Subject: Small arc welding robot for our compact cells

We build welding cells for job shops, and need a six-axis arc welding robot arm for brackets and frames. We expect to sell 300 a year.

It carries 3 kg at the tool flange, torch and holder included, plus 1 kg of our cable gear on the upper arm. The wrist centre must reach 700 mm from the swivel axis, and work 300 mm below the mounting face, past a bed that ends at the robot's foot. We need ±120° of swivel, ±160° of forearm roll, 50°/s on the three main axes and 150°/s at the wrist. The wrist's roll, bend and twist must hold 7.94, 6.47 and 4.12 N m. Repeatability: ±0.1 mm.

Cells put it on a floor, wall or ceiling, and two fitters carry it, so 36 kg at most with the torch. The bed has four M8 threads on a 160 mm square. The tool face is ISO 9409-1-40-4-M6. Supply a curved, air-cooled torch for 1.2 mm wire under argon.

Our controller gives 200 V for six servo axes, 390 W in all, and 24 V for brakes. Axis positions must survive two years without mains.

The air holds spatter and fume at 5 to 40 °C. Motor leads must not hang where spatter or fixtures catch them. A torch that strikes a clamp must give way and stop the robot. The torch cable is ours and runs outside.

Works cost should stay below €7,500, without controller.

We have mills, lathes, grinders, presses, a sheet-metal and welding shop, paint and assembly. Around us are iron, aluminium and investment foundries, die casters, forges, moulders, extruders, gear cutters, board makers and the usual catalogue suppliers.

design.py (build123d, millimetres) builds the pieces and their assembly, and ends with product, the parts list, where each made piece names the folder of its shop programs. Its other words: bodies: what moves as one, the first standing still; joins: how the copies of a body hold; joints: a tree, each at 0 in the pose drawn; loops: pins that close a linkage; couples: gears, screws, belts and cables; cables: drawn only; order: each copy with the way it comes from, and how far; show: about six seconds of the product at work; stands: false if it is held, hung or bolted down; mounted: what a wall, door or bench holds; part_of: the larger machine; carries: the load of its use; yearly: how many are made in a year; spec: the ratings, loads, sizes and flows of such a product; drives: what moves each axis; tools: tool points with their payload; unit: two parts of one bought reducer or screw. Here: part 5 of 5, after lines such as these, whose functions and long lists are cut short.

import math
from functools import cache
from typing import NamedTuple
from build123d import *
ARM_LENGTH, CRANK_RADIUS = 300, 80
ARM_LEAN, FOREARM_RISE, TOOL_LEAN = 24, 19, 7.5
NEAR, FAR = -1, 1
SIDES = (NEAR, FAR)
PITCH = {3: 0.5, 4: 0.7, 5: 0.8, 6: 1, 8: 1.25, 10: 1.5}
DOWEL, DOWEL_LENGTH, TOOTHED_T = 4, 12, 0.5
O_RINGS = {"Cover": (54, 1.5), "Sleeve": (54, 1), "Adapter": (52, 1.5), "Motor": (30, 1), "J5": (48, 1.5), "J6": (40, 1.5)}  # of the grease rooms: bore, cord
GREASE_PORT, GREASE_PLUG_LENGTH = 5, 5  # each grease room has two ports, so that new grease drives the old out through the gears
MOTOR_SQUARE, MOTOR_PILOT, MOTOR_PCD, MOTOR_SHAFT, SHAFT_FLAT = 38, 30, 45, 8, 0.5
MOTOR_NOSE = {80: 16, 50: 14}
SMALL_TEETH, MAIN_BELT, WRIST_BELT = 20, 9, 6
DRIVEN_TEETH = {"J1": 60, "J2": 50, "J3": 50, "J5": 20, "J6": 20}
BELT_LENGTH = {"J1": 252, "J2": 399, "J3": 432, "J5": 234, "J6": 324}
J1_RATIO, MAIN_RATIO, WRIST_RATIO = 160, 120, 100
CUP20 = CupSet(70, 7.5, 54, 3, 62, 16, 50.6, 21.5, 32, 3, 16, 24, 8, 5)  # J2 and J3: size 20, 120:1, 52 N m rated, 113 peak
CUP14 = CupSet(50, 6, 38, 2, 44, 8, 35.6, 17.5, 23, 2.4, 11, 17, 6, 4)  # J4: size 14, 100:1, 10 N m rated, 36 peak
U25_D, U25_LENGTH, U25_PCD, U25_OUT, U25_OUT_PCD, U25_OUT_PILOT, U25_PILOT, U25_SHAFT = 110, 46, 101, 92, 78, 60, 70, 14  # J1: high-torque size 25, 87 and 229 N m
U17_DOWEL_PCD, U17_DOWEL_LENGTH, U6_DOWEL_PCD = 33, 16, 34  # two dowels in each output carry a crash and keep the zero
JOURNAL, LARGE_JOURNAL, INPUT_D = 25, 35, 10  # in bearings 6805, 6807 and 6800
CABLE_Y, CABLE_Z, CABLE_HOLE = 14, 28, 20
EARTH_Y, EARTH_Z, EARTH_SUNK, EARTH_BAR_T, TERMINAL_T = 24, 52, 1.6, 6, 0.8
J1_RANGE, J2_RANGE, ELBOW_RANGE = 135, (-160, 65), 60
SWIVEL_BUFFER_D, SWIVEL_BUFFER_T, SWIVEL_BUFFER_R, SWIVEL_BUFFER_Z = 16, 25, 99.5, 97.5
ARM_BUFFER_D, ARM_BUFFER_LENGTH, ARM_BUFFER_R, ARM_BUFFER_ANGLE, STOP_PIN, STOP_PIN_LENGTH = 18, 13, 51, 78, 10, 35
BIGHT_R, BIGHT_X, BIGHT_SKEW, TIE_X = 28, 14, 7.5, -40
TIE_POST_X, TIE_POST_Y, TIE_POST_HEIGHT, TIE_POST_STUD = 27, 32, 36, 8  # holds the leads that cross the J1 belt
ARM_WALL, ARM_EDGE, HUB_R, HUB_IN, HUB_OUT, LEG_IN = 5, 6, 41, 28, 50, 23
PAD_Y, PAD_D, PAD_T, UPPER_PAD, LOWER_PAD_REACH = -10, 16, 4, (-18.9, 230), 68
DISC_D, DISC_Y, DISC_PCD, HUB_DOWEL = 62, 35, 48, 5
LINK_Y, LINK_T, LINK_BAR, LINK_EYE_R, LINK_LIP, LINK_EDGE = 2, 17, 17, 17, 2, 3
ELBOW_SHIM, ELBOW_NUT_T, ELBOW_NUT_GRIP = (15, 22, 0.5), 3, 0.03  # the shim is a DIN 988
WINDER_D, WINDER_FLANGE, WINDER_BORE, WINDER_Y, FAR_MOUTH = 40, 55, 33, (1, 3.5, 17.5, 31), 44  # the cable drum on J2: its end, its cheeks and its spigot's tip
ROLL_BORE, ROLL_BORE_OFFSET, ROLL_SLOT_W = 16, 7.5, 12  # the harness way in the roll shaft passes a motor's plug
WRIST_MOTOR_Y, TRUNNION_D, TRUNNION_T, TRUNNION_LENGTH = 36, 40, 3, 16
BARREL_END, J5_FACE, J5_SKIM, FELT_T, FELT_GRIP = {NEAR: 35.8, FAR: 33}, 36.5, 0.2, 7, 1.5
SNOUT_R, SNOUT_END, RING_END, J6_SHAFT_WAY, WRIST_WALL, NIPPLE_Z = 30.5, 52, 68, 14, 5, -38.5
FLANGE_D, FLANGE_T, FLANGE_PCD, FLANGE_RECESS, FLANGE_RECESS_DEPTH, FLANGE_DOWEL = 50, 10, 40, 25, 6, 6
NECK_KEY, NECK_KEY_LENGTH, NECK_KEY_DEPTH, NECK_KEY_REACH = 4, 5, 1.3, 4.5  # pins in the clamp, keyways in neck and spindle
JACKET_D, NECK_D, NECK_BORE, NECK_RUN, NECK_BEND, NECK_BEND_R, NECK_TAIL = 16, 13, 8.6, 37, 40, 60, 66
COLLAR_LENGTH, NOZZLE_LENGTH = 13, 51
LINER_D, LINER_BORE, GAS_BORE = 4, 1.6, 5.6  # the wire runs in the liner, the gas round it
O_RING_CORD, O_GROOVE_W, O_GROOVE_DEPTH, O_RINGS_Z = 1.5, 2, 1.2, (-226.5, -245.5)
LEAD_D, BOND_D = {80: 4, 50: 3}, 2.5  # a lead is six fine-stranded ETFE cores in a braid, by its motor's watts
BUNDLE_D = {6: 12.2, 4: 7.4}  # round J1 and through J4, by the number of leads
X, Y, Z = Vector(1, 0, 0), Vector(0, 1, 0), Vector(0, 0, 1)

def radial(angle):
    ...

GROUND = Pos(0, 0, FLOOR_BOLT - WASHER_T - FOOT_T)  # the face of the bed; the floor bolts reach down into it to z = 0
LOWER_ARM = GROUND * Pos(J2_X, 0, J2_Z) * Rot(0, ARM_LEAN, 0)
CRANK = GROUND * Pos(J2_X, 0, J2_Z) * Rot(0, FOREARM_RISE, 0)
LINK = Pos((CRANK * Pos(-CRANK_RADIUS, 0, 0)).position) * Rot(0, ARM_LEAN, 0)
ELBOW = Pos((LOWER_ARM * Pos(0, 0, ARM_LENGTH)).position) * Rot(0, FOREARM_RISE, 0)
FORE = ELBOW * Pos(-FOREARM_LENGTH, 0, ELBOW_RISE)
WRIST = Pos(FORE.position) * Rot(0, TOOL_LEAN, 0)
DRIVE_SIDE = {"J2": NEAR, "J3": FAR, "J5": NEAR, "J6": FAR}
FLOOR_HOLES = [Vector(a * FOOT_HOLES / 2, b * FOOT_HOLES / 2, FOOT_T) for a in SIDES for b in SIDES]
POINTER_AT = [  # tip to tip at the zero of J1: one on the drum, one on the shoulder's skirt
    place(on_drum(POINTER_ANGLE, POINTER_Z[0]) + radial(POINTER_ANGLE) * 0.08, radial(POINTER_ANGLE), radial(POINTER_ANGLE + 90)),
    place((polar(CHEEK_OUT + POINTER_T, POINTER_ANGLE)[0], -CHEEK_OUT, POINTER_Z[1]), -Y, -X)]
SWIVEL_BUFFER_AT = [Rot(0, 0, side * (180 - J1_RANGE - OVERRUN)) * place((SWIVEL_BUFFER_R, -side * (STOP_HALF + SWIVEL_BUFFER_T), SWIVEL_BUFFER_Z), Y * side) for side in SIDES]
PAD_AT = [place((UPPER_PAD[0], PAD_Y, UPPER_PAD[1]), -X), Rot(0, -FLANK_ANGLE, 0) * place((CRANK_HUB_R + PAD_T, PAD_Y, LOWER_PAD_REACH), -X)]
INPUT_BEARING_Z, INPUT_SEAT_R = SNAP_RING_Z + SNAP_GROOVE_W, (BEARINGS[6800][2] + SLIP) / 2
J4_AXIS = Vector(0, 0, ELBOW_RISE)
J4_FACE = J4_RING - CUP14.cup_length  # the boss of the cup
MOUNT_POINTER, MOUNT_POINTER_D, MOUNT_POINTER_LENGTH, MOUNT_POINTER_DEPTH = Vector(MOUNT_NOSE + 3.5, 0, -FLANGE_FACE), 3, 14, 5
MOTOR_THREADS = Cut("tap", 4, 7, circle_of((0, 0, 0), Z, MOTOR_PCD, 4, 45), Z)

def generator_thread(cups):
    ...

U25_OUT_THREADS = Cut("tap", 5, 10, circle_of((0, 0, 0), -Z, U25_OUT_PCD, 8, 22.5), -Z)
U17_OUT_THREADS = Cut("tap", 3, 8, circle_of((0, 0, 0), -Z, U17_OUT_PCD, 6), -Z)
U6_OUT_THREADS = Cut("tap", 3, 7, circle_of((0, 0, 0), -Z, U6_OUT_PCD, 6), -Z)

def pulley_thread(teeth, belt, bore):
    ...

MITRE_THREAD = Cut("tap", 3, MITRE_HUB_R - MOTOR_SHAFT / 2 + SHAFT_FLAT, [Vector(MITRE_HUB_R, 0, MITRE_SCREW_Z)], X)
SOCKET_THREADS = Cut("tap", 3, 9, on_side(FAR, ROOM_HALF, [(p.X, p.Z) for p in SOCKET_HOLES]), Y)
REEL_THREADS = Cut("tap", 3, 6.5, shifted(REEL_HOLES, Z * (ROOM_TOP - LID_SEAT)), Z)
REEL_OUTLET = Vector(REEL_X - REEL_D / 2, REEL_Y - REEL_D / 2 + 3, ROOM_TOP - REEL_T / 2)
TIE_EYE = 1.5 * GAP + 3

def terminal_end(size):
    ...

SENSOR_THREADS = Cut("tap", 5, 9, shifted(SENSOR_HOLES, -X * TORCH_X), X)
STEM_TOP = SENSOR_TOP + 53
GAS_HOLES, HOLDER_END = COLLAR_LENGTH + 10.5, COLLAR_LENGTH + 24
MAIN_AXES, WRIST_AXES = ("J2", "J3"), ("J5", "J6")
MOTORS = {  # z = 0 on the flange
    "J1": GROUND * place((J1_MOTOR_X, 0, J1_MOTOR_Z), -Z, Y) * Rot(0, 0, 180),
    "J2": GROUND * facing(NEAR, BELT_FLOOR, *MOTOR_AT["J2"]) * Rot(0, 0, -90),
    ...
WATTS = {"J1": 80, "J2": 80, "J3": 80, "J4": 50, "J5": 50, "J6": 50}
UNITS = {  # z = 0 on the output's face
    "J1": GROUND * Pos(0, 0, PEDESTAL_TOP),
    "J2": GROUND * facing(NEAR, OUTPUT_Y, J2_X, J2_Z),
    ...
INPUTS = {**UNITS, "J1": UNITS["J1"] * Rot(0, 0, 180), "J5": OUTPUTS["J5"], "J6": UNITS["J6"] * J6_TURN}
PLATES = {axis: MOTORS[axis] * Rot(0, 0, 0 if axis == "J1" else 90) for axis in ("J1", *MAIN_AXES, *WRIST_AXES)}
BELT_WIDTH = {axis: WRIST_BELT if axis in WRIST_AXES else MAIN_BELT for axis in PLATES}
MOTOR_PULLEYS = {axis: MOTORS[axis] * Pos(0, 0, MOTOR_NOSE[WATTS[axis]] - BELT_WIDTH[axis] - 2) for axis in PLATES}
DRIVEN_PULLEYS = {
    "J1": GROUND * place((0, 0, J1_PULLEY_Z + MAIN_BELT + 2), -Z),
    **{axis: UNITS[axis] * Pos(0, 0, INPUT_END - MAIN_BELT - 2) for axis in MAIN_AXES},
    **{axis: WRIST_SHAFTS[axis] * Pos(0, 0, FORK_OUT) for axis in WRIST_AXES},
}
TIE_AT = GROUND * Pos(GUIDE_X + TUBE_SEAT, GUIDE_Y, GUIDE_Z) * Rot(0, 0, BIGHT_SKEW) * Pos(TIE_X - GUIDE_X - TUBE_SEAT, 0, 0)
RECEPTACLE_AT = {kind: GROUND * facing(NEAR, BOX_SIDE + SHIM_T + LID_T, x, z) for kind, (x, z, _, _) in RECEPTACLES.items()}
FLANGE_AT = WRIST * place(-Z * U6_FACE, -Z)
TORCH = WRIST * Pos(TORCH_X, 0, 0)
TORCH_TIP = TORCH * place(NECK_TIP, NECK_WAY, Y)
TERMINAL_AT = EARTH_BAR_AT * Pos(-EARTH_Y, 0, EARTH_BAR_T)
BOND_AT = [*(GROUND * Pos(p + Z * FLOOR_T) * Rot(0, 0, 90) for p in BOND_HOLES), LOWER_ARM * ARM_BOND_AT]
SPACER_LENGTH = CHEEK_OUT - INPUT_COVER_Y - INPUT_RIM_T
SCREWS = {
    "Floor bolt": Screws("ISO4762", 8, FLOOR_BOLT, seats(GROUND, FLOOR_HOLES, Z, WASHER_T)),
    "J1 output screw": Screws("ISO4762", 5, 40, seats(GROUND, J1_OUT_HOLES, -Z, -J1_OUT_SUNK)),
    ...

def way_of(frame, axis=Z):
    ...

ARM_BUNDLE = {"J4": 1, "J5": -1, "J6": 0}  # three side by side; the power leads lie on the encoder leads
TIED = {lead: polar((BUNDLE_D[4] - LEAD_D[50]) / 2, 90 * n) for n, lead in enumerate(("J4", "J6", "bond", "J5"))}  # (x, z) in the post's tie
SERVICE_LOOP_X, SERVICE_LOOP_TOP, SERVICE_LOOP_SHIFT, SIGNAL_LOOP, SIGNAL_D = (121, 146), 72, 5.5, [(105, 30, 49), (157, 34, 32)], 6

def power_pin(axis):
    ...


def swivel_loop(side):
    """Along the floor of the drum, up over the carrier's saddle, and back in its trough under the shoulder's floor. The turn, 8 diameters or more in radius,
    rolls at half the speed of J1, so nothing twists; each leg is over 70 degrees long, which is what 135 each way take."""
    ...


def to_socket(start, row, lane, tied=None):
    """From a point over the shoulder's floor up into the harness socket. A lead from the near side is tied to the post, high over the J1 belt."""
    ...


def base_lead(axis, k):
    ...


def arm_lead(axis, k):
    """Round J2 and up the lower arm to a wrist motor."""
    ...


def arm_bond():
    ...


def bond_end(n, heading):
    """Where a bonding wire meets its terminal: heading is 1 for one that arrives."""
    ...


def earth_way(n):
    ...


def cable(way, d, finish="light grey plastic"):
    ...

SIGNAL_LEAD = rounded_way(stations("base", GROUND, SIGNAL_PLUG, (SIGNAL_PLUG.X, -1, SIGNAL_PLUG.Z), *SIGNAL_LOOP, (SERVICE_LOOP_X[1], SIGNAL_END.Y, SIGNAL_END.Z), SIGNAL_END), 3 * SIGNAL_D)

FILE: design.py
EARTH_LEAD = [("base", (RECEPTACLE_AT["power"] * Pos(0, 0, -14)).position, Y), ("base", (GROUND * Pos(128, -EARTH_Y, 22)).position, -X), ("base", (TERMINAL_AT * Pos(terminal_end(5))).position, Z)]
EARTH_CORES = [[("base", power_pin(axis), Y), ("base", earth_way(n), -X)] for n, axis in enumerate(MOTORS)]
SHOULDER_BOND = [("base", earth_way(6), X), *swivel_loop(FAR), ("shoulder", (GROUND * Pos(36, 44, 126)).position, Vector(-1, -0.3, 0).normalized()), bond_end(1, 1)]
SOCKET_BOND = [bond_end(0, -1), ("shoulder", (GROUND * Pos(20, -39.5, 114)).position, Z), *to_socket(Vector(20, -39.5, 114), 0.5, -5.5, TIED["bond"])]
REEL_CORD = [("shoulder", (GROUND * Pos(REEL_OUTLET)).position, -X), ("shoulder", (TIE_AT * Pos(2.5, TIE_EYE, 0)).position, -radial(BIGHT_SKEW))]


# ================================================================ Product
def names(piece, *numbers):
    return [f"{piece}-{n}" for n in numbers or range(1, len(SCREWS[piece].places) + 1)]


def one(*pieces):
    return [f"{piece}-1" for piece in pieces]


def threads(*cuts):
    return [{"male": False, "d": c.size, "pitch": PITCH[c.size], "from": list(p), "to": list(p - c.out * c.depth)} for c in cuts if c.kind == "tap" for p in c.at]


def thread(male, d, pitch, z0, z1):
    return {"male": male, "d": d, "pitch": pitch, "from": [0, 0, z0], "to": [0, 0, z1]}


def bought(name, finish, grams, material="steel", **more):
    return {"bought": name, "finish": finish, "material": material, "grams": grams, **more}


PAINT = "#dfecd5 paint"  # 10GY 9/1
ALLOY, CAST_ALLOY, SHAFT_STEEL, SHEET_STEEL = "aluminium 6061-T6", "aluminium A356", "alloy steel 42CrMo4", "steel DC01"
MADE = {
    "Base": ("cast iron", PAINT), "Connector box": (CAST_ALLOY, PAINT), "Shoulder": (CAST_ALLOY, PAINT), "Lower arm": (CAST_ALLOY, PAINT),
    "Elbow housing": (CAST_ALLOY, PAINT), "Forearm": (CAST_ALLOY, PAINT), "Wrist body": (CAST_ALLOY, PAINT),
    "Near shoulder cover": (ALLOY, PAINT), "Far shoulder cover": (ALLOY, PAINT), "Elbow cover": (ALLOY, PAINT), "End cap": (ALLOY, PAINT), "Forearm cover": (ALLOY, PAINT),
    "Crank": ("aluminium 7075-T6", PAINT), "Link": (ALLOY, PAINT), "Stop block": ("steel C45", "blackened steel"),
    "Torch mount": (ALLOY, "aluminium"), "Torch bracket": (ALLOY, "#7f9aa8 paint"), "Insulator": ("phenolic laminate", "black plastic"),
    "Top lid": (SHEET_STEEL, PAINT), "Box lid": (SHEET_STEEL, PAINT), "Connector plate": (SHEET_STEEL, PAINT),
    "Box gasket": ("foam", "black rubber"), "Connector gasket": ("foam", "black rubber"),
    "Lower cable grip": ("rubber NBR", "black rubber"), "Upper cable grip": ("rubber NBR", "black rubber"),
    "Zero pointer": (SHEET_STEEL, "blackened steel"), "Long motor plate": (SHEET_STEEL, "zinc steel"), "Cross motor plate": (SHEET_STEEL, "zinc steel"),
    "Input shaft": (SHAFT_STEEL, "steel"),
    "Crank shaft": (SHAFT_STEEL, "steel"), "Roll shaft": (SHAFT_STEEL, "steel"), "Wrist shaft": (SHAFT_STEEL, "steel"), "Trunnion": (SHAFT_STEEL, "steel"),
    "Link pin": (SHAFT_STEEL, "steel"), "Elbow pin": (SHAFT_STEEL, "steel"), "Link spacer": ("steel C45", "steel"), "Elbow spacer": ("steel C45", "steel"),
    "Tool flange": ("stainless steel 303", "stainless steel"), "Motor adapter": (ALLOY, "aluminium"),
    "Link cap": ("acetal (POM)", "black plastic"), "Elbow cap": ("acetal (POM)", "black plastic"), "Cable tube": ("acetal (POM)", "white plastic"),
    "Torch clamp": ("brass C360", "brass"), "Torch neck": ("copper", "copper"), "Battery board": ("FR4", "green plastic"), "Clamp cover": ("phenolic laminate", "black plastic"),
    "Cheek sleeve": ("steel C45", "steel"), "Input cover": ("steel C45", "steel"), "Drive disc": ("steel C45", "steel"), "Roll washer": ("steel C45", "steel"),
    "Sleeve shim": (SHEET_STEEL, "steel"), "Elbow nut": (SHAFT_STEEL, "steel"), "Wrist seal": ("felt", "grey felt"),
    "Loop carrier": ("acetal (POM)", "white plastic"), "Cable drum": ("acetal (POM)", "white plastic"),
}
MOTOR = {watts: f"AC servo motor {watts} W 200 V 3000 rpm, 6000 at most, 38 mm flange, sealed {end} shaft cut to {MOTOR_NOSE[watts]}, with 24 V brake and 17-bit absolute encoder"
         for watts, end in ((80, "keyed"), (50, "flatted"))}
U25 = "high-torque strain wave reducer size 25, 160:1, sealed, with keyed input shaft and crossed roller bearing"
U20 = "high-torque strain wave component set size 20, 120:1, cup type, with rigid wave generator"
U14 = "high-torque strain wave component set size 14, 100:1, cup type, with rigid wave generator"
U17 = "flat strain wave reducer size 17, 100:1, with crossed roller bearing, sealed at the output, which has two dowel holes"
U6 = "flat strain wave reducer size 14, 100:1, sealed, with input shaft and crossed roller bearing, and two dowel holes in the output"
SENSOR = "torch shock sensor, spring return, with insulated spindle and 24 V limit switch"
HARNESS_CONNECTOR = "latching rectangular connector with metal shell, 40 crimp contacts, 250 V 3 A, with leading earth"
NOZZLE_INSULATOR = "nozzle insulator with brass ferrule"
BOUGHT = {
    **{f"{size} stator": bought(MOTOR[w], "black paint", g, threads=threads(MOTOR_THREADS)) for size, w, g in (("Main", 80, 330), ("Wrist", 50, 220))},
    **{f"{size} rotor": bought(MOTOR[w], "steel", g) for size, w, g in (("Main", 80, 120), ("Wrist", 50, 80))},
    **{f"{size} brake": bought(MOTOR[w], "steel", 170) for size, w in (("Main", 80), ("Wrist", 50))},
    **{f"{size} encoder": bought(MOTOR[w], "#b02a22 plastic", 45, "PBT-GF30") for size, w in (("Main", 80), ("Wrist", 50))},
    "J1 circular spline": bought(U25, "steel", 1350), "J1 flexspline": bought(U25, "steel", 600, threads=threads(U25_OUT_THREADS)), "J1 wave generator": bought(U25, "steel", 330),
    "Cheek circular spline": bought(U20, "steel", 105), "Cheek flexspline": bought(U20, "steel", 45), "Cheek wave generator": bought(U20, "steel", 130, threads=threads(generator_thread(CUP20))),
    "Roll circular spline": bought(U14, "steel", 40), "Roll flexspline": bought(U14, "steel", 15), "Roll wave generator": bought(U14, "steel", 35, threads=threads(generator_thread(CUP14))),
    "Wrist circular spline": bought(U17, "steel", 260), "Wrist flexspline": bought(U17, "steel", 135, threads=threads(U17_OUT_THREADS)), "Wrist wave generator": bought(U17, "steel", 65),
    "J6 circular spline": bought(U6, "blackened steel", 250), "J6 flexspline": bought(U6, "steel", 110, threads=threads(U6_OUT_THREADS)), "J6 wave generator": bought(U6, "steel", 70),
    **{piece: bought(f"{kind} timing pulley HTD 3M, {teeth} teeth, for a {width} mm belt, bore {bore}" + " with keyway" * (width == MAIN_BELT), "aluminium", grams, "aluminium", threads=threads(pulley_thread(teeth, width, bore)))
       for piece, kind, teeth, width, bore, grams in (
           ("Motor pulley", "flanged", SMALL_TEETH, MAIN_BELT, MOTOR_SHAFT, 7), ("Wrist pulley", "flanged", SMALL_TEETH, WRIST_BELT, MOTOR_SHAFT, 5), ("Trunnion pulley", "plain", DRIVEN_TEETH["J5"], WRIST_BELT, MOTOR_SHAFT, 4),
           ("Cheek pulley", "recessed", DRIVEN_TEETH["J2"], MAIN_BELT, INPUT_D, 40), ("J1 pulley", "plain", DRIVEN_TEETH["J1"], MAIN_BELT, U25_SHAFT, 64))},
    **{f"{axis} belt": bought(f"timing belt HTD {length}-3M-{BELT_WIDTH[axis]}", "black rubber", round(length * BELT_WIDTH[axis] * 0.0025), "rubber CR") for axis, length in BELT_LENGTH.items()},
    "Mitre gear": bought("mitre bevel gear, module 1, 20 teeth, hardened, bore 8", "blackened steel", 15, threads=threads(MITRE_THREAD)),
    **{f"{use} {ring} ring": {"bought": f"BEARING {number}"} for use, number in (("Link", 6901), ("Elbow", 6902), ("Journal", 6805), ("Shaft", 688), ("Input", 6800), ("Pilot", 695)) for ring in ("inner", "outer")},
    **{f"{use} {ring} ring": bought(f"sealed ball bearing {number}-2RS C3, {size}", "steel", share * grams, "bearing steel 100Cr6")
       for use, number, size, grams in (("Drive", 6807, "35x47x7", 30), ("Hub", 6811, "55x72x9", 80)) for ring, share in (("inner", 0.3), ("outer", 0.7))},
    "Roll seal": bought("shaft lip seal 40x47x4", "black rubber", 4, "rubber NBR"), "Input seal": bought("shaft lip seal 12x16x3", "black rubber", 0.5, "rubber FKM"),
    **{f"{use} seal": {"bought": f"ORING {bore}x{cord}", "material": "rubber NBR"} for use, (bore, cord) in O_RINGS.items()},
    "Sealing washer": bought("copper sealing washer 3.2x5.5x0.5", "copper", 0.07, "copper"),
    "Grease nipple": bought("flush grease nipple DIN 3405 M5", "zinc steel", 1.5, threads=[thread(True, GREASE_PORT, PITCH[GREASE_PORT], 0, -4.5)]),
    "Snap ring": bought("bore snap ring SB 19", "blackened steel", 0.7, "spring steel", flexible=True),
    "Wave washer": bought("gap-type wave washer for a 13 mm bore, 15 N at 1.5 high", "steel", 0.07, "spring steel", flexible=True),
    "Elbow shim": bought("shim ring DIN 988 15x22x0.5", "steel", 0.8), "Roll shim": bought("shim ring 25x30x1", "steel", 1.7),
    "Link washer": bought("hardened washer DIN 6340 6.4x17x3", "blackened steel", 4.5), "Generator washer": bought("large washer ISO 7093 4.3x12x1", "steel", 0.8),
    "Crank key": bought("parallel key DIN 6885 A 8x7x16", "steel", 6), "Input key": bought("parallel key DIN 6885 A 3x3x6", "steel", 0.4),
    **{piece: {"bought": f"ISO2338 {d}x{length}"} for piece, d, length in (
        ("Flange dowel", FLANGE_DOWEL, 14), ("Hub dowel", HUB_DOWEL, DOWEL_LENGTH), ("Roll dowel", DOWEL, DOWEL_LENGTH), ("Torch dowel", DOWEL, DOWEL_LENGTH),
        ("J5 dowel", DOWEL, U17_DOWEL_LENGTH), ("J6 dowel", DOWEL, DOWEL_LENGTH), ("Stop pin", STOP_PIN, STOP_PIN_LENGTH), ("Mount pointer", MOUNT_POINTER_D, MOUNT_POINTER_LENGTH), ("Neck key", NECK_KEY, NECK_KEY_LENGTH))},

    **{piece: bought(f"urethane bumper {d}x{t} with M5 stud", "black rubber", grams, "TPU", threads=[thread(True, 5, 0.8, 0, -6)])
       for piece, d, t, grams in (("Stop pad", PAD_D, PAD_T, 3), ("Swivel buffer", SWIVEL_BUFFER_D, SWIVEL_BUFFER_T, 8))},
    "Arm buffer": bought(f"urethane buffer sleeve {STOP_PIN}x{ARM_BUFFER_D}x{ARM_BUFFER_LENGTH}", "black rubber", 3, "TPU"),
    "Grommet": bought(f"slit cable grommet for a {CABLE_HOLE} mm hole, gripping {BUNDLE_D[6]}", "black rubber", 2, "rubber CR"),
    "Cable sleeve": bought(f"slit rubber cable sleeve for a {ROLL_BORE} mm bore, gripping {BUNDLE_D[4]}", "black rubber", 3, "rubber CR"),
    "Harness socket": bought(HARNESS_CONNECTOR, "zinc steel", 18, "zinc alloy", threads=threads(SOCKET_THREADS)), "Harness plug": bought(HARNESS_CONNECTOR, "zinc steel", 12, "zinc alloy"),
    "Harness reel": bought("spring reel, 10 N, with 150 mm of coated steel cord", "stainless steel", 20, "stainless steel", threads=threads(REEL_THREADS)),
    "Harness tie": bought("cable tie with eye, 5 wide", "black plastic", 0.4, "PA66"),
    "Tie post": bought(f"stand-off cable tie mount, {TIE_POST_HEIGHT} high, with M4 stud and tie", "black plastic", 2, "PA66", threads=[thread(True, 4, PITCH[4], 0, -TIE_POST_STUD)]),
    "Blanking plug": bought("rubber blanking plug for a 6.6 mm hole", "black rubber", 1, "rubber CR"),
    "Earth terminal": bought("crimp ring terminal M5 for 1.5 mm2, protective earth", "zinc steel", 1, "copper"),
    "Bond terminal": bought("toothed crimp ring terminal M4 for 1.5 mm2, protective earth", "zinc steel", 1, "copper"),
    "Earth bar": bought("earth terminal bar, 7 ways", "brass", 27, "brass"),
    "Lid washer": bought("toothed lock washer DIN 6797 A M4", "blackened steel", 0.1), "Plate washer": bought("toothed lock washer DIN 6797 A M3", "blackened steel", 0.1),
    "Lid shim": bought("shim ring DIN 988 4x8x1", "steel", 0.3), "Connector shim": bought("shim ring DIN 988 3x6x1", "steel", 0.2),
    "Lifting eye": bought("forged eye bolt M6, 25 mm ring, 40 kg", "#8a6a4a paint", 16, threads=[thread(True, 6, 1, 0, -11)]),
    "Nose spacer": bought(f"spacer sleeve 4.2x6x{SPACER_LENGTH:g}", "zinc steel", 1),
    "Floor washer": {"bought": "ISO7089 M8", "finish": "blackened steel"},
    "Standoff": {"bought": "STANDOFF M3x8"},
    **{f"{kind.title()} receptacle{part}": bought(f"circular panel receptacle M{d}, {use}, with ring nut", "black plastic", grams, "PA6-GF30", threads=[thread(not part, d, 1.5, *span)])
       for kind, d, use in (("power", 25, "31 poles, 250 V 5 A"), ("signal", 16, "19 poles, 30 V 2 A")) for part, grams, span in (("", d, (0, -13)), (" nut", 4, (0, 4)))},
    "Sensor body": bought(SENSOR, "aluminium", 260, "aluminium", threads=threads(SENSOR_THREADS)), "Sensor head": bought(SENSOR, "blackened steel", 130),
    "Sensor spindle": bought(SENSOR, "chrome", 130, "brass"), "Sensor sleeve": bought(SENSOR, "black plastic", 7, "phenolic laminate"), "Sensor collar": bought(SENSOR, "chrome", 6),
    "Sensor boot": bought(SENSOR, "black rubber", 15, "rubber CR"), "Sensor switch": bought(SENSOR, "#2a7fc4 plastic", 20, "PBT-GF30"),
    "Screw cap": bought("silicone insulating cap for an M5 counterbore", "black rubber", 0.2, "silicone"),
    "Neck jacket": bought(f"insulating sleeve {NECK_D}x{JACKET_D}, glass braid in silicone, 4 kV, 260 C", "#1c242a plastic", 12, "silicone"),
    "Jacket ferrule": bought(f"crimp ferrule {JACKET_D}", "brass", 1, "brass"),
    "Nozzle bush": bought(NOZZLE_INSULATOR, "black plastic", 1, "phenolic laminate"), "Nozzle ferrule": bought(NOZZLE_INSULATOR, "brass", 3, "brass"),
    "Tip holder": bought("torch tip holder with gas diffuser M10 / M6", "brass", 24, "brass", threads=[thread(True, 10, 1.5, 0, -10), thread(True, 12, 1, COLLAR_LENGTH, COLLAR_LENGTH + 8), thread(False, 6, 1, HOLDER_END, HOLDER_END - 8)]),
    "Contact tip": bought("contact tip M6 for 1.2 mm wire", "copper", 10, "copper", threads=[thread(True, 6, 1, HOLDER_END, HOLDER_END - 7)]),
    "Wire liner": {**bought("spiral steel wire liner 1.6x4, for 1.2 mm wire", "steel", 22, "spring steel"), "flexible": True},
    "Gas seal": {"bought": f"ORING {NECK_D}x{O_RING_CORD}", "material": "rubber FKM"},
    "Gas nozzle": bought("insulated gas nozzle M12x1", "#5d6f75 paint", 27, "copper", threads=[thread(False, 12, 1, COLLAR_LENGTH, COLLAR_LENGTH + 9)]),
    **{name: {"bought": f"{s.standard} M{s.d}x{s.length}", "finish": "blackened steel", **({"hosted": True} if name == "Floor bolt" else {})} for name, s in SCREWS.items()},
    "Cover plug": bought("insulating button screw M4x3, glass-filled PPS", "#b98550 plastic", 0.2, "PPS-GF40", threads=[thread(True, 4, PITCH[4], 0, -3)]),
}
NUMBER = {"J1": 1, "J2": 2, "J3": 3, "J4": 1, "J5": 2, "J6": 3}
BELTED = list(PLATES)


def motor(axis, *parts):
    return [f"{'Main' if WATTS[axis] == 80 else 'Wrist'} {part}-{NUMBER[axis]}" for part in parts or ("stator", "rotor", "brake", "encoder")]


def reducer(axis, *parts):
    size, n = {"J1": ("J1", 1), "J2": ("Cheek", 1), "J3": ("Cheek", 2), "J4": ("Roll", 1), "J5": ("Wrist", 1), "J6": ("J6", 1)}[axis]
    return [f"{size} {part}-{n}" for part in parts or ("circular spline", "flexspline", "wave generator")]


def rings(use, n):
    return [f"{use} inner ring-{n}", f"{use} outer ring-{n}"]


def pair(piece, axis):
    n = 2 * BELTED.index(axis)
    return names(piece, n + 1, n + 2)


PLATE_OF = dict(zip(BELTED, ["Cross motor plate-1", "Long motor plate-1", "Long motor plate-2", "Cross motor plate-2", "Cross motor plate-3"]))
DRIVER_OF = dict(zip(BELTED, names("Motor pulley", 1, 2, 3) + names("Wrist pulley", 1, 2)))
DRIVEN_OF = dict(zip(BELTED, one("J1 pulley") + names("Cheek pulley", 1, 2) + names("Trunnion pulley", 1, 2)))
DRIVER_SCREW = dict(zip(BELTED, names("Motor pulley screw")))
DRIVEN_SCREW = dict(zip(BELTED, names("Driven pulley screw")))


def mounted(axis):
    """What of a belt drive stands still on the link that carries it."""
    return [*motor(axis, "stator", "brake", "encoder"), PLATE_OF[axis], *pair("Motor screw", axis), *pair("Motor plate screw", axis), f"{axis} belt-1"]


def all_of(*pieces):
    return [name for piece in pieces for name in names(piece)]


def of_axis(piece, axis):
    """The numbers of the half of these screws that belongs to J2, or to J3."""
    count = len(SCREWS[piece].places) // 2
    return [count * MAIN_AXES.index(axis) + n + 1 for n in range(count)]


def two_of(*pieces):
    return [name for piece in pieces for name in names(piece, 1, 2)]


SENSOR_PARTS = one("Sensor body", "Sensor head", "Sensor spindle", "Sensor sleeve", "Sensor collar", "Sensor boot", "Sensor switch")
BODIES = {
    "base": one("Base", "J1 flexspline"),
    "loop carrier": ["Loop carrier-1"],
    "shoulder": [*one("Shoulder", "Near shoulder cover", "Far shoulder cover", "Top lid", "J1 circular spline", "Cable tube", "Stop pin", "Arm buffer"), "Zero pointer-2", *names("Pointer screw", 3, 4), *names("Grommet", 3, 4),
                 *two_of("Nose spacer", "Lifting eye", "Cheek circular spline", "Cheek sleeve", "Input cover", "Input outer ring", "Hub inner ring", "Swivel buffer", "Bond terminal", "Bond screw"),
                 *two_of("Sleeve shim", "Sleeve seal", "Cover seal", "Input seal", "Snap ring", "Index screw", "Socket screw", "Reel screw"), *names("Sealing washer", 5, 6, 7, 8), *all_of("Port screw"),
                 *one("Harness socket", "Harness plug", "Harness reel", "Harness tie", "Tie post"), *names("Blanking plug", 1, 2, 3, 4), *names("Plate washer", 5, 6, 7, 8),
                 *mounted("J1"), *mounted("J2"), *mounted("J3"), *all_of("J1 housing screw", "Top lid screw", "Cheek unit screw", "Shoulder cover screw", "Nose screw")],
    "lower arm": [*one("Lower arm", "Drive disc", "Cheek flexspline", "Pilot outer ring", "Drive outer ring", "Lower cable grip", "Upper cable grip", "Cable drum", "Wave washer"), "Bond terminal-3", "Bond screw-3", "Index screw-3",
                  *two_of("Hub dowel", "Hub outer ring", "Stop pad", "Elbow cap"), *names("Elbow outer ring", 1, 2, 3), *all_of("Arm hub screw"), *names("Cup screw", *of_axis("Cup screw", "J2"))],
    "crank": [*one("Crank", "Crank shaft", "Crank key", "Crank clamp screw", "Drive inner ring", "Link pin", "Link spacer", "Link cap", "Link washer", "Link pin screw"), "Cheek flexspline-2", "Pilot outer ring-2", "Wave washer-2", *two_of("Link inner ring"),
              *(f"{piece}-3" for piece in ("Elbow pin", "Elbow shim", "Elbow spacer", "Elbow inner ring", "Elbow pin screw")), *names("Cup screw", *of_axis("Cup screw", "J3"))],
    "link": ["Link-1", *names("Link outer ring", 1, 2, 3, 4), *names("Link cap", 3, 4)],
    "upper arm": [*one("Elbow housing", "Elbow cover", "End cap", "Motor adapter", "Adapter seal", "Motor seal", "Roll seal", "Roll circular spline", "Journal outer ring"), *motor("J4", "stator", "brake", "encoder"), "Drive outer ring-2",
                  "Link pin-2", "Link spacer-2", "Link cap-2", "Link washer-2", "Link pin screw-2", *names("Link inner ring", 3, 4), *names("Sealing washer", 1, 2, 3, 4), *names("Grease plug", 1, 2),
                  *two_of("Elbow pin", "Elbow shim", "Elbow spacer", "Elbow inner ring", "Elbow nut", "Elbow pin screw"),
                  *all_of("J4 motor screw", "J4 unit screw", "J4 spline screw", "Neck screw", "Elbow cover screw", "End cap screw")],
    "forearm": [*one("Forearm", "Roll shaft", "Roll washer", "Roll shim", "Cable sleeve", "Roll flexspline", "Wrist flexspline"), "Link cap-5", "Drive inner ring-2", *two_of("Journal inner ring", "Roll dowel", "Forearm cover", "Trunnion", "J5 dowel"),
                *names("Shaft outer ring", 1, 2, 3, 4), *mounted("J5"), *mounted("J6"), *all_of("Roll flange screw", "Roll end screw", "Forearm cover screw", "J5 output screw", "Trunnion screw")],
    "wrist": [*one("Wrist body", "J6 circular spline", "Wrist circular spline", "J5 seal", "J6 seal", "Wrist seal", "Grease nipple"), "Journal outer ring-2", "Grease plug-3", *all_of("J5 unit screw", "J6 unit screw")],
    "tool": [*one("J6 flexspline", "Tool flange", "Flange dowel", "Torch mount", "Mount pointer", "Torch bracket", "Insulator", "Torch clamp", "Clamp cover", "Torch neck", "Neck jacket", "Jacket ferrule", "Tip holder",
                  "Nozzle bush", "Nozzle ferrule", "Contact tip", "Gas nozzle", "Wire liner"), *SENSOR_PARTS, *two_of("Gas seal", "Neck key", "J6 dowel"), *names("Torch dowel", 1, 2, 3, 4, 5, 6), *names("Screw cap", 1, 2, 3, 4),
             *all_of("Flange screw", "Mount screw", "Bracket screw", "Insulator screw", "Sensor screw", "Torch clamp screw", "Cover plug")],
    **{f"{axis} rotor": [*motor(axis, "rotor"), DRIVER_OF[axis], DRIVER_SCREW[axis]] for axis in BELTED},
    "J4 rotor": [*motor("J4", "rotor"), *reducer("J4", "wave generator"), "Generator screw-3"],
    "J1 input": [*reducer("J1", "wave generator"), DRIVEN_OF["J1"], DRIVEN_SCREW["J1"]],
    **{f"{axis} input": [*reducer(axis, "wave generator"), DRIVEN_OF[axis], DRIVEN_SCREW[axis], *names("Input key", 2 * n - 1, 2 * n),
                         *(f"{piece}-{n}" for piece in ("Input shaft", "Input inner ring", "Pilot inner ring", "Generator screw"))] for n, axis in enumerate(MAIN_AXES, 1)},
    "J5 input": [*reducer("J5", "wave generator"), *one("Wrist shaft", "Generator washer", "Generator end screw"), *names("Shaft inner ring", 1, 2), DRIVEN_OF["J5"], DRIVEN_SCREW["J5"]],
    "J6 cross shaft": ["Wrist shaft-2", *names("Shaft inner ring", 3, 4), DRIVEN_OF["J6"], DRIVEN_SCREW["J6"], *one("Mitre gear", "Mitre gear screw")],
    "J6 input": [*reducer("J6", "wave generator"), "Mitre gear-2", "Mitre gear screw-2"],
}
CARRIER = {"J1": "shoulder", "J2": "shoulder", "J3": "shoulder", "J4": "upper arm", "J5": "forearm", "J6": "forearm"}


def hinge(name, on, moves, frame, axis=Z, **more):
    return {"name": name, "type": "hinge", "on": on, "moves": moves, "at": list(frame.position), "axis": list(way_of(frame, axis)), **more}


def put(copies_, way, travel):
    return {"put": copies_ if isinstance(copies_, list) else [copies_], "from": list(way), "travel": travel}


def drive_in(piece, *numbers, travel=30):
    """Steps that drive screws, those that point the same way together."""
    steps = {}
    for name in names(piece, *numbers):
        way = way_of(SCREWS[piece].places[int(name.rpartition("-")[2]) - 1])
        steps.setdefault(tuple(round(c, 3) for c in way), put([], way, SCREWS[piece].length + travel))["put"].append(name)
    return list(steps.values())


def group(name, first, *steps):
    return {"group": name, "steps": [{"put": first if isinstance(first, list) else [first]}, *steps]}


def pulley_on(axis, driven):
    n, at = BELTED.index(axis) + 1, (DRIVEN_PULLEYS if driven else MOTOR_PULLEYS)[axis]
    way = Z if driven and axis == "J1" else way_of(at)
    return [put((DRIVEN_OF if driven else DRIVER_OF)[axis], way, 30), *drive_in("Driven pulley screw" if driven else "Motor pulley screw", n)]


def motor_in(axis, travel):
    """The belt goes round its pulleys while the motor plate is loose; the motor is drawn back with a spring balance, and the plate screwed down.
    The J1 belt is laid in first, and its motor lowered into the wide part of the loop."""
    n, out, band = 2 * BELTED.index(axis), way_of(MOTORS[axis]), {"put": [f"{axis} belt-1"], "in_place": "wound"}
    fit = [band, {"put": ["@J1 motor"], "path": [[-10, 0, 0], [0, 0, 150]]}] if axis == "J1" else [put(f"@{axis} motor", out, travel), band]
    return [group(f"{axis} motor", motor(axis), put(PLATE_OF[axis], out, 30), *drive_in("Motor screw", n + 1, n + 2), *pulley_on(axis, False)),
            *fit, *drive_in("Motor plate screw", n + 1, n + 2, travel=130 if axis == "J1" else 30)]


def cheek_drive_in(axis):
    """Every fit in the cheek slides, and each step is seen from outside. The input is built on the bench, from the shaft's collar inward."""
    n, out, key_way = MAIN_AXES.index(axis) + 1, Y * DRIVE_SIDE[axis], way_of(INPUTS[axis], Y)
    return [put(f"Sleeve shim-{n}", out, 40), put(f"Cheek sleeve-{n}", out, 50), put(f"Sleeve seal-{n}", out, 40), put(reducer(axis, "circular spline"), out, 40),
            put(reducer(axis, "flexspline"), out, 50), *drive_in("Cup screw", *of_axis("Cup screw", axis), travel=45), put(f"Wave washer-{n}", out, 55),
            group(f"{axis} cover", f"Input cover-{n}", put(f"Input seal-{n}", -out, 20), put(f"Cover seal-{n}", -out, 10),
                  put(names("Sealing washer", 2 * n + 3, 2 * n + 4), out, 20), *drive_in("Port screw", 2 * n - 1, 2 * n)),
            group(f"{axis} input", f"Input shaft-{n}", put(rings("Input", n), -out, 40), put(f"@{axis} cover", out, 25), put(f"Snap ring-{n}", -out, 40),
                  put(f"Input key-{2 * n - 1}", key_way, 10), put(reducer(axis, "wave generator"), -out, 35), *drive_in("Generator screw", n),
                  put(rings("Pilot", n), -out, 10), put(f"Input key-{2 * n}", key_way, 10), *pulley_on(axis, True)),
            put(f"@{axis} input", out, 55), *drive_in("Cheek unit screw", *of_axis("Cheek unit screw", axis))]


def pin_in(n, out):
    return [put(f"Elbow shim-{n}", out, 40), put(f"Elbow spacer-{n}", out, 40), put(rings("Elbow", n), out, 40), put(f"Elbow pin-{n}", out, 40), *drive_in("Elbow pin screw", n)]


def trunnion_in(axis):
    n, out = WRIST_AXES.index(axis) + 1, Y * DRIVE_SIDE[axis]
    gear = [put("Mitre gear-1", -out, 30), *drive_in("Mitre gear screw", 1)] if axis == "J6" else []
    fixings = drive_in("Trunnion screw") if axis == "J6" else [  # the generator's screw is driven through the empty far bore
        put(names("J5 dowel", 1, 2), out, 30), *drive_in("J5 output screw"), put("Generator washer-1", -out, 70), *drive_in("Generator end screw", travel=60)]
    return [group(f"{axis} trunnion", f"Trunnion-{n}", put(rings("Shaft", 2 * n), out, 20), put(rings("Shaft", 2 * n - 1), out, 20), put(f"Wrist shaft-{n}", -out, 40), *pulley_on(axis, True), *gear),
            put(f"@{axis} trunnion", out, 50), *fixings]


AHEAD, DOWN, TIP_WAY = way_of(ELBOW, -X), way_of(WRIST, -Z), way_of(TORCH_TIP)
TOOL_AHEAD = way_of(WRIST, -X)
ORDER = [
    {"put": ["Base-1"]},
    group("J1 drive", reducer("J1"), *pulley_on("J1", True)),
    group("swivel", "Shoulder-1", put("@J1 drive", -Z, 60), *drive_in("J1 housing screw"), *(put(f"Swivel buffer-{n}", way_of(at), 20) for n, at in enumerate(SWIVEL_BUFFER_AT, 1)),
          put("Stop pin-1", Y, 55), put("Arm buffer-1", -Y, 20), put("Cable tube-1", -X, 20), put(names("Blanking plug", 1, 2), -Y, 50), put(names("Blanking plug", 3, 4), Y, 50),
          *({"put": [f"Grommet-{n}"], "path": [[0, 0, 25], [-30, -side * 25, 0], [0, 0, 130]]} for n, side in enumerate(SIDES, 3)),
          put(names("Bond terminal", 1, 2), Z, 140), *drive_in("Bond screw", 1, 2, travel=135), *drive_in("Index screw", 1, 2),
          {"put": one("Harness socket", "Harness plug"), "path": [[0, -30, 0], [20, 0, 0], [0, 0, 110]]}, *drive_in("Socket screw"),
          {"put": ["Harness reel-1"], "path": [[-25, -25, 0], [0, 0, 40]]}, *drive_in("Reel screw"), {"put": ["Harness tie-1"], "in_place": "tied"}, put("Tie post-1", Z, 140)),
    put("Loop carrier-1", Z, 80), put("@swivel", Z, 70), *drive_in("J1 output screw"),  # the two harness loops lie on their carrier by now, and are drawn up through the floor
    put("Stop block-1", -X, 30), *drive_in("Stop block screw"), *drive_in("Drum plug"), *(put(f"Zero pointer-{n}", way_of(at), 30) for n, at in enumerate(POINTER_AT, 1)), *drive_in("Pointer screw"),
    put("Connector box-1", X, 60), *drive_in("Box screw", travel=80), put(names("Grommet", 1, 2), X, 90),
    put("Earth bar-1", X, 90), put("Earth terminal-1", X, 90), *drive_in("Earth screw", travel=80),
    group("receptacles", "Connector plate-1", put(one("Power receptacle", "Signal receptacle"), -Y, 30), put(one("Power receptacle nut", "Signal receptacle nut"), Y, 30)),
    put("Connector gasket-1", -Y, 20), put(names("Connector shim", 1, 2, 3, 4), -Y, 20), put("@receptacles", -Y, 50), put(names("Plate washer", 1, 2, 3, 4), -Y, 20), *drive_in("Connector plate screw"),
    group("box lid", "Box lid-1", put(names("Standoff", 1, 2, 3, 4), X, 20), put("Battery board-1", -X, 20), *drive_in("Board screw")),
    put("Box gasket-1", X, 20), put(names("Lid shim", 1, 2, 3, 4), X, 20), put("@box lid", X, 40), put(names("Lid washer", 1, 2, 3, 4), X, 20), *drive_in("Box lid screw"),
    *motor_in("J1", 0),
    group("crank shaft", "Crank shaft-1", put("Crank key-1", way_of(CRANK), 30)),
    group("lower arm", "Lower arm-1", *(put(f"Stop pad-{n}", way_of(LOWER_ARM * at), 30) for n, at in enumerate(PAD_AT, 1)),
          put("Lower cable grip-1", way_of(LOWER_ARM, -Z), 110), put("Upper cable grip-1", way_of(LOWER_ARM), 70), put("Bond terminal-3", way_of(BOND_AT[2]), 100), *drive_in("Bond screw", 3, travel=100),
          *drive_in("Index screw", 3), {"put": ["Cable drum-1"], "path": [[0, LEG_IN - WINDER_Y[3] - 0.5, 0], list(way_of(LOWER_ARM, -Z) * 80)]},
          put(rings("Drive", 1), Y, 30), put("Crank-1", AHEAD, 90), put("@crank shaft", Y, 80), *pin_in(3, -Y), *drive_in("Crank clamp screw", travel=50),
          put(names("Hub dowel", 1, 2), -Y, 30), put("Drive disc-1", -Y, 30), *drive_in("Arm hub screw"), put(rings("Hub", 1), -Y, 20), put(rings("Hub", 2), Y, 20)),
    put("@lower arm", way_of(Rot(0, -60, 0)), 110),
    *cheek_drive_in("J2"), *cheek_drive_in("J3"), *motor_in("J2", 120), *motor_in("J3", 120),
    group("elbow", "Elbow housing-1", put(rings("Journal", 1), -AHEAD, 120), put(rings("Drive", 2), AHEAD, 30), put("Roll seal-1", AHEAD, 30), *drive_in("Neck screw"),
          *({"put": [f"Elbow nut-{n}"], "path": [[0, -side * (ELBOW_NUT_T + 0.5), 0], list(way_of(ELBOW, -Z) * 40)]} for n, side in enumerate(SIDES, 1))),
    put("@elbow", way_of(LOWER_ARM), 70),
    *[step for n, side in enumerate(SIDES, 1) for step in (*pin_in(n, Y * side), put(f"Elbow cap-{n}", Y * side, 20))],
    group("link", "Link-1", *(put(rings("Link", n), Y, 30) for n in (1, 2, 3, 4))),
    put(names("Link spacer", 1, 2), Y, 100), put("@link", Y, 100), put(names("Link pin", 1, 2), Y, 100), put(names("Link washer", 1, 2), -Y, 90), *drive_in("Link pin screw", travel=90),
    put(names("Link cap", 1, 2), -Y, 90), put(names("Link cap", 3, 4), Y, 90),
    group("roll shaft", "Roll shaft-1", put("Cable sleeve-1", AHEAD, 30)),
    group("forearm", "Forearm-1", put(names("Roll dowel", 1, 2), -AHEAD, 30), put("@roll shaft", -AHEAD, 30), *drive_in("Roll flange screw", travel=90), put("Link cap-5", AHEAD, 110)),
    put("@forearm", AHEAD, 100), put("Roll shim-1", -AHEAD, 110), put("Roll washer-1", -AHEAD, 110), put(reducer("J4", "circular spline"), -AHEAD, 90), *drive_in("J4 spline screw", travel=80),
    put(reducer("J4", "flexspline"), -AHEAD, 110), *drive_in("Roll end screw", travel=100),
    group("J4 motor", motor("J4"), put("Motor seal-1", AHEAD, 30), put("Motor adapter-1", AHEAD, 30), *drive_in("J4 motor screw"), put("Adapter seal-1", AHEAD, 30),
          put(reducer("J4", "wave generator"), AHEAD, 20), *drive_in("Generator screw", 3)),
    put("@J4 motor", -AHEAD, 100), put(names("Sealing washer", 1, 2, 3, 4), -AHEAD, 80), *drive_in("J4 unit screw", travel=80), *drive_in("Grease plug", 1, 2),
    group("J6 drive", reducer("J6"), put("J6 seal-1", -DOWN, 50)),
    group("wrist", "Wrist body-1", put("@J6 drive", DOWN, 60), *drive_in("J6 unit screw"), {"put": ["Mitre gear-2"], "path": [list(DOWN * -9), [0, -60, 0]]}, *drive_in("Mitre gear screw", 2, travel=40),
          put("J5 seal-1", -Y, 40), put(reducer("J5"), -Y, 40), *drive_in("J5 unit screw"), put("Wrist seal-1", -Y, 20), put(rings("Journal", 2), Y, 20),
          put("Grease nipple-1", -Y, 20), *drive_in("Grease plug", 3)),
    {"put": ["@wrist"], "path": [[0, J5_SKIM + 0.1, 0], list(AHEAD * 90)]}, *trunnion_in("J5"), *trunnion_in("J6"), *motor_in("J5", 100), *motor_in("J6", 100),
    put("Forearm cover-1", -Y, 30), put("Forearm cover-2", Y, 30), *drive_in("Forearm cover screw"),
    put("Elbow cover-1", -Y, 30), *drive_in("Elbow cover screw"), put("End cap-1", -AHEAD, 30), *drive_in("End cap screw"),
    put("Nose spacer-1", -Y, 30), put("Nose spacer-2", Y, 30), put("Near shoulder cover-1", -Y, 30), put("Far shoulder cover-1", Y, 30), *drive_in("Shoulder cover screw"), *drive_in("Nose screw"),
    put("Top lid-1", Z, 20), put(names("Plate washer", 5, 6, 7, 8), Z, 20), *drive_in("Top lid screw"), put(names("Lifting eye", 1, 2), Z, 30),
    group("flange", "Tool flange-1", put(names("J6 dowel", 1, 2), -DOWN, 20), put("Flange dowel-1", DOWN, 30)), put("@flange", DOWN, 20), *drive_in("Flange screw"),
    group("sensor", SENSOR_PARTS, put(names("Torch dowel", 5, 6), -TOOL_AHEAD, 20), put("Insulator-1", -TOOL_AHEAD, 20), *drive_in("Sensor screw"), put(names("Screw cap", 1, 2, 3, 4), -TOOL_AHEAD, 10)),
    group("torch", "Torch neck-1", {"put": ["Neck jacket-1"], "along": "Torch neck-1"}, put("Jacket ferrule-1", -DOWN, 30), put("Tip holder-1", TIP_WAY, 30),
          put(one("Nozzle bush", "Nozzle ferrule"), TIP_WAY, 40), put("Contact tip-1", TIP_WAY, 30), put("Gas nozzle-1", TIP_WAY, 70)),
    group("mount", "Torch mount-1", put("Mount pointer-1", -DOWN, 10)), put("@mount", DOWN, 20), *drive_in("Mount screw"),
    group("bracket", "Torch bracket-1", put(names("Torch dowel", 1, 2), -TOOL_AHEAD, 20), put(names("Torch dowel", 3, 4), TOOL_AHEAD, 20)), put("@bracket", TOOL_AHEAD, 30), *drive_in("Bracket screw"),
    put("@sensor", TOOL_AHEAD, 30), *drive_in("Insulator screw"),
    group("clamp", "Torch clamp-1", put(names("Gas seal", 1), -DOWN, 30), put(names("Gas seal", 2), DOWN, 30), put(names("Neck key", 1, 2), Y, 10), put("Clamp cover-1", DOWN, 50)), put("@clamp", DOWN, 40),
    put("@torch", DOWN, 40), *drive_in("Torch clamp screw"), *drive_in("Cover plug"), {"put": ["Wire liner-1"], "in_place": "threaded"},
    *({"put": names(piece, n), "path": [[0, 0, 30], [0, math.copysign(60, at.Y), 0]]} for n, at in enumerate(FLOOR_HOLES, 1) for piece in ("Floor washer", "Floor bolt")),
]
PRESSED = [
    *zip(names("Grommet", 1, 2, 3, 4), one("Connector box", "Connector box", "Shoulder", "Shoulder")), ("Cable sleeve-1", "Roll shaft-1"),
    *((name, "Shoulder-1") for name in ("Cable tube-1", "Stop pin-1", *names("Blanking plug", 1, 2, 3, 4))), ("Arm buffer-1", "Stop pin-1"),
    *((name, "Lower arm-1") for name in (*one("Lower cable grip", "Upper cable grip", "Cable drum", "Drive outer ring"), *two_of("Hub dowel", "Hub outer ring", "Elbow cap"), *names("Elbow outer ring", 1, 2, 3))),
    ("Crank key-1", "Crank shaft-1"), ("Flange dowel-1", "Tool flange-1"), ("Mount pointer-1", "Torch mount-1"), ("Journal outer ring-2", "Wrist body-1"), ("Wrist seal-1", "Wrist body-1"), ("Wrist seal-1", "Wrist circular spline-1"),
    *((f"{piece}-{n}", seat) for piece, seat in (("Elbow nut", "Elbow housing-1"), ("J5 dowel", "Wrist flexspline-1"), ("J6 dowel", "Tool flange-1")) for n in (1, 2)),
    *zip(two_of("Input seal", "Wave washer"), two_of("Input cover") + one("Drive disc", "Crank shaft")),
    *((name, "Elbow housing-1") for name in ("Roll seal-1", "Journal outer ring-1", "Drive outer ring-2")), *((name, "Forearm-1") for name in two_of("Roll dowel")),
    *((name, "Box lid-1") for name in names("Standoff", 1, 2, 3, 4)), *((name, "Insulator-1") for name in names("Screw cap", 1, 2, 3, 4)), *((name, "Torch clamp-1") for name in two_of("Neck key")),
    *zip(names("Torch dowel", 1, 2, 3, 4, 5, 6), 4 * ["Torch bracket-1"] + 2 * ["Sensor body-1"]),
    *zip(names("Link cap", 1, 2, 3, 4, 5), one("Crank", "Elbow housing", "Link", "Link", "Forearm")), *((f"Link outer ring-{n}", "Link-1") for n in (1, 2, 3, 4)),
    *((f"{piece}-{n}", f"Input shaft-{n}") for piece in ("Input inner ring", "Pilot inner ring") for n in (1, 2)),
    *((f"{piece}-{n}", f"{shaft}-{(n + 1) // 2}") for piece, shaft in (("Input key", "Input shaft"), ("Shaft inner ring", "Wrist shaft")) for n in (1, 2, 3, 4)),
]
GLUED = [*((f"Shaft outer ring-{n}", f"Trunnion-{(n + 1) // 2}") for n in (1, 2, 3, 4)), ("Clamp cover-1", "Torch clamp-1")]
ELBOW_BEND = FOREARM_RISE - ARM_LEAN  # from square to the lower arm
WRIST_BEND = 90 + FOREARM_RISE - TOOL_LEAN  # down from straight

product = {
    "name": "Six-axis arc welding robot, 3 kg",
    "yearly": 300,
    "stands": False, "mounted": ["Base-1", *names("Floor bolt")], "part_of": "welding cell with its steel bed",
    "pieces": {**{name: {"folder": name.lower().replace(" ", "_"), "material": material, "finish": finish} for name, (material, finish) in MADE.items()}, **BOUGHT},
    "bodies": BODIES,
    "joins": [[*two, "press"] for two in PRESSED] + [[*two, "glue"] for two in GLUED] + [["Crank-1", "Crank shaft-1", "clamp"], ["Jacket ferrule-1", "Neck jacket-1", "crimp"]],
    "joints": [
        hinge("J1", "base", "shoulder", UNITS["J1"], range=[-J1_RANGE, J1_RANGE]),
        hinge("loop carrier", "base", "loop carrier", UNITS["J1"]),
        # 160 forward to 65 back from upright, with the elbow opened so that the crank stays within its own limits
        hinge("J2", "shoulder", "lower arm", LOWER_ARM, Y, range=[end - ARM_LEAN for end in J2_RANGE], after={"J3": 30 - ELBOW_BEND}),
        hinge("J3", "lower arm", "upper arm", ELBOW, Y, range=[side * ELBOW_RANGE - ELBOW_BEND for side in SIDES]),
        hinge("J4", "upper arm", "forearm", ELBOW * Pos(J4_AXIS + X * J4_FACE), X, range=[-180, 180]),
        hinge("J5", "forearm", "wrist", WRIST, Y, range=[WRIST_BEND - 130, WRIST_BEND + 130]),  # -40 to +220 from square
        hinge("J6", "wrist", "tool", UNITS["J6"], range=[-360, 360]),
        hinge("J3 crank", "shoulder", "crank", CRANK, Y, range=[-130 - FOREARM_RISE, 125 - FOREARM_RISE]),
        hinge("link", "crank", "link", LINK * Pos(0, LINK_Y + LINK_T / 2, 0), Y),
        *(hinge(f"{axis} rotor", CARRIER[axis], f"{axis} rotor", MOTORS[axis], Z if axis in ("J3", "J6") else -Z) for axis in MOTORS),
        hinge("J1 input", "shoulder", "J1 input", UNITS["J1"] * Pos(0, 0, U25_LENGTH)),
        *(hinge(f"{axis} input", "shoulder", f"{axis} input", UNITS[axis] * Pos(0, 0, INPUT_BEARING_Z), Z * DRIVE_SIDE[axis]) for axis in MAIN_AXES),
        hinge("J5 input", "forearm", "J5 input", FORE * Pos(0, -WRIST_MOTOR_Y, 0), Y),
        hinge("J6 cross shaft", "wrist", "J6 cross shaft", FORE * Pos(0, WRIST_MOTOR_Y, 0), Y),
        hinge("J6 input", "wrist", "J6 input", WRIST * Pos(0, 0, -SNOUT_END)),
    ],
    "loops": [{"between": ["link", "upper arm"], "at": list((LINK * Pos(0, LINK_Y + LINK_T / 2, ARM_LENGTH)).position), "axis": [0, 1, 0]}],
    "couples": [
        *({"follows": follows, "drive": drive, "ratio": ratio, "between": reducer(axis, "wave generator", part), "unit": True} for axis, follows, drive, ratio, part in (
            ("J1", "J1 input", "J1", J1_RATIO, "flexspline"), ("J2", "J2 input", "J2", -MAIN_RATIO, "flexspline"), ("J3", "J3 input", "J3 crank", -MAIN_RATIO, "flexspline"),
            ("J4", "J4 rotor", "J4", -WRIST_RATIO, "flexspline"), ("J5", "J5 input", "J5", WRIST_RATIO + 1, "circular spline"), ("J6", "J6 input", "J6", -WRIST_RATIO, "flexspline"))),
        {"follows": "loop carrier", "drive": "J1", "ratio": 0.5, "cable": True},
        {"follows": "J6 cross shaft", "drive": "J6 input", "ratio": 1, "between": names("Mitre gear", 1, 2)},
        *({"follows": f"{axis} rotor", "drive": "J6 cross shaft" if axis == "J6" else f"{axis} input", "between": [DRIVER_OF[axis], DRIVEN_OF[axis]], "belt": f"{axis} belt-1"} for axis in BELTED),
    ],
    # 80 W: 0.255 N m x 70 %, x 480 on J1 (4800 rpm), which on a wall holds the arm out level, x 300 on J2 and J3; the peaks are the reducers'.
    # 50 W: 0.16 N m, 0.43 at peak, x 100 x 65 %; J6 is held to its flat reducer's rating
    "drives": [{"joint": axis, "by": motor(axis, "stator", "rotor"), "rated": rated, "peak": peak, "speed": speed, "brake": True, **more} for axis, rated, peak, speed, more in (
        ("J1", 85, 229, 60, {}), ("J2", 52, 113, 60, {}), ("J3", 52, 113, 60, {"with": "J2"}), ("J4", 10, 28, 180, {}), ("J5", 10, 28, 180, {}), ("J6", 5.4, 19, 180, {"with": "J5"}))],
    "tools": [{"on": "Tool flange-1", "at": list((FLANGE_AT * Pos(0, 0, FLANGE_T)).position), "payload_kg": 3}],
    # Rails, all from the controller's cabinet, which holds the mains breaker, and whose two-channel stop circuit cuts the amplifiers and drops the brakes:
    #   200 V three-phase, one amplifier a motor: 0.9 A (2.7 peak) for J1 to J3, 0.6 A (1.8 peak) for J4 to J6; power receptacle, then each motor's power cable
    #   24 V, one brake output a motor, 0.3 A each: two more cores in the same cable
    #   Protective earth: power receptacle to the earth bar, which is screwed to box and base; from the bar the sixth core of each power cable to its motor's frame,
    #   and a 1.5 mm2 bonding wire to the shoulder and on to the lower arm. The encoder cables' screens meet the controller cable's on the board, whose standoffs take them to the box
    #   5 V, 0.6 A, and one serial pair an encoder: signal receptacle, the battery board's fuse, then each motor's encoder cable
    #   3.6 V from the board's 2.4 Ah lithium cell, through a diode and 1 k: 15 uA an encoder keep the turn counts for three years
    #   For J4 to J6 all of these, and the bonding wire, pass the harness connector in the shoulder
    #   Welding current, gas, wire and the 24 V lead of the shock sensor's switch come outside the arm with the torch cable, which is left off
    "cables": [*(cable(base_lead(axis, k), LEAD_D[WATTS[axis]]) for axis in MOTORS for k in (0, 1)), *(cable(arm_lead(axis, k), LEAD_D[WATTS[axis]]) for axis in ARM_BUNDLE for k in (0, 1)),
               cable(SIGNAL_LEAD, SIGNAL_D), *(cable(way, BOND_D, "green plastic") for way in (EARTH_LEAD, SHOULDER_BOND, SOCKET_BOND, arm_bond())),
               *(cable(way, 1.5, "green plastic") for way in EARTH_CORES), cable(REEL_CORD, 0.8, "stainless steel")],
    "order": ORDER,

    "show": [
        {"move": {"J1": -70, "J2": -30, "J3": 22, "J4": 0, "J5": 0, "J6": 45}, "seconds": 1.2},
        {"move": {"J1": -45, "J2": -52, "J3": 15, "J4": 12, "J5": 30, "J6": 30}, "seconds": 0.8},
        {"move": {"J1": 0, "J2": -30, "J3": -20, "J4": 0, "J5": 42, "J6": 0}, "seconds": 1.2, "steady": True},
        {"move": {"J1": 45, "J2": -52, "J3": 15, "J4": -12, "J5": 30, "J6": -30}, "seconds": 1.2, "steady": True},
        {"move": {"J1": 70, "J2": -20, "J3": 45, "J4": -90, "J5": 70, "J6": -120}, "seconds": 1},
        {"move": {"J1": 0, "J2": 0, "J3": 0, "J4": 0, "J5": 0, "J6": 0}, "seconds": 1.2},
    ],
    "spec": {"grams": 32500, "volts": 200, "watts": 390, "mates": [["Tool flange-1", "PCD 40"], ["Base-1", "holes 160"]],
             "loads": [{"joint": "J4", "newton_metres": 7.94}, {"joint": "J5", "newton_metres": 6.47}, {"joint": "J6", "newton_metres": 4.12}],
             "flows": [{"of": "argon", "bar": 0.5, "in": list((TORCH * Pos((LINER_D + GAS_BORE) / 4, 0, STEM_TOP - 2)).position),
                        "out": list((TORCH_TIP * Pos(4.5, 0, COLLAR_LENGTH + NOZZLE_LENGTH - 3)).position)}]},
    "carries": [{"on": ["Tool flange-1"], "newtons": 30}, {"on": ["Elbow housing-1"], "newtons": 10}],
}
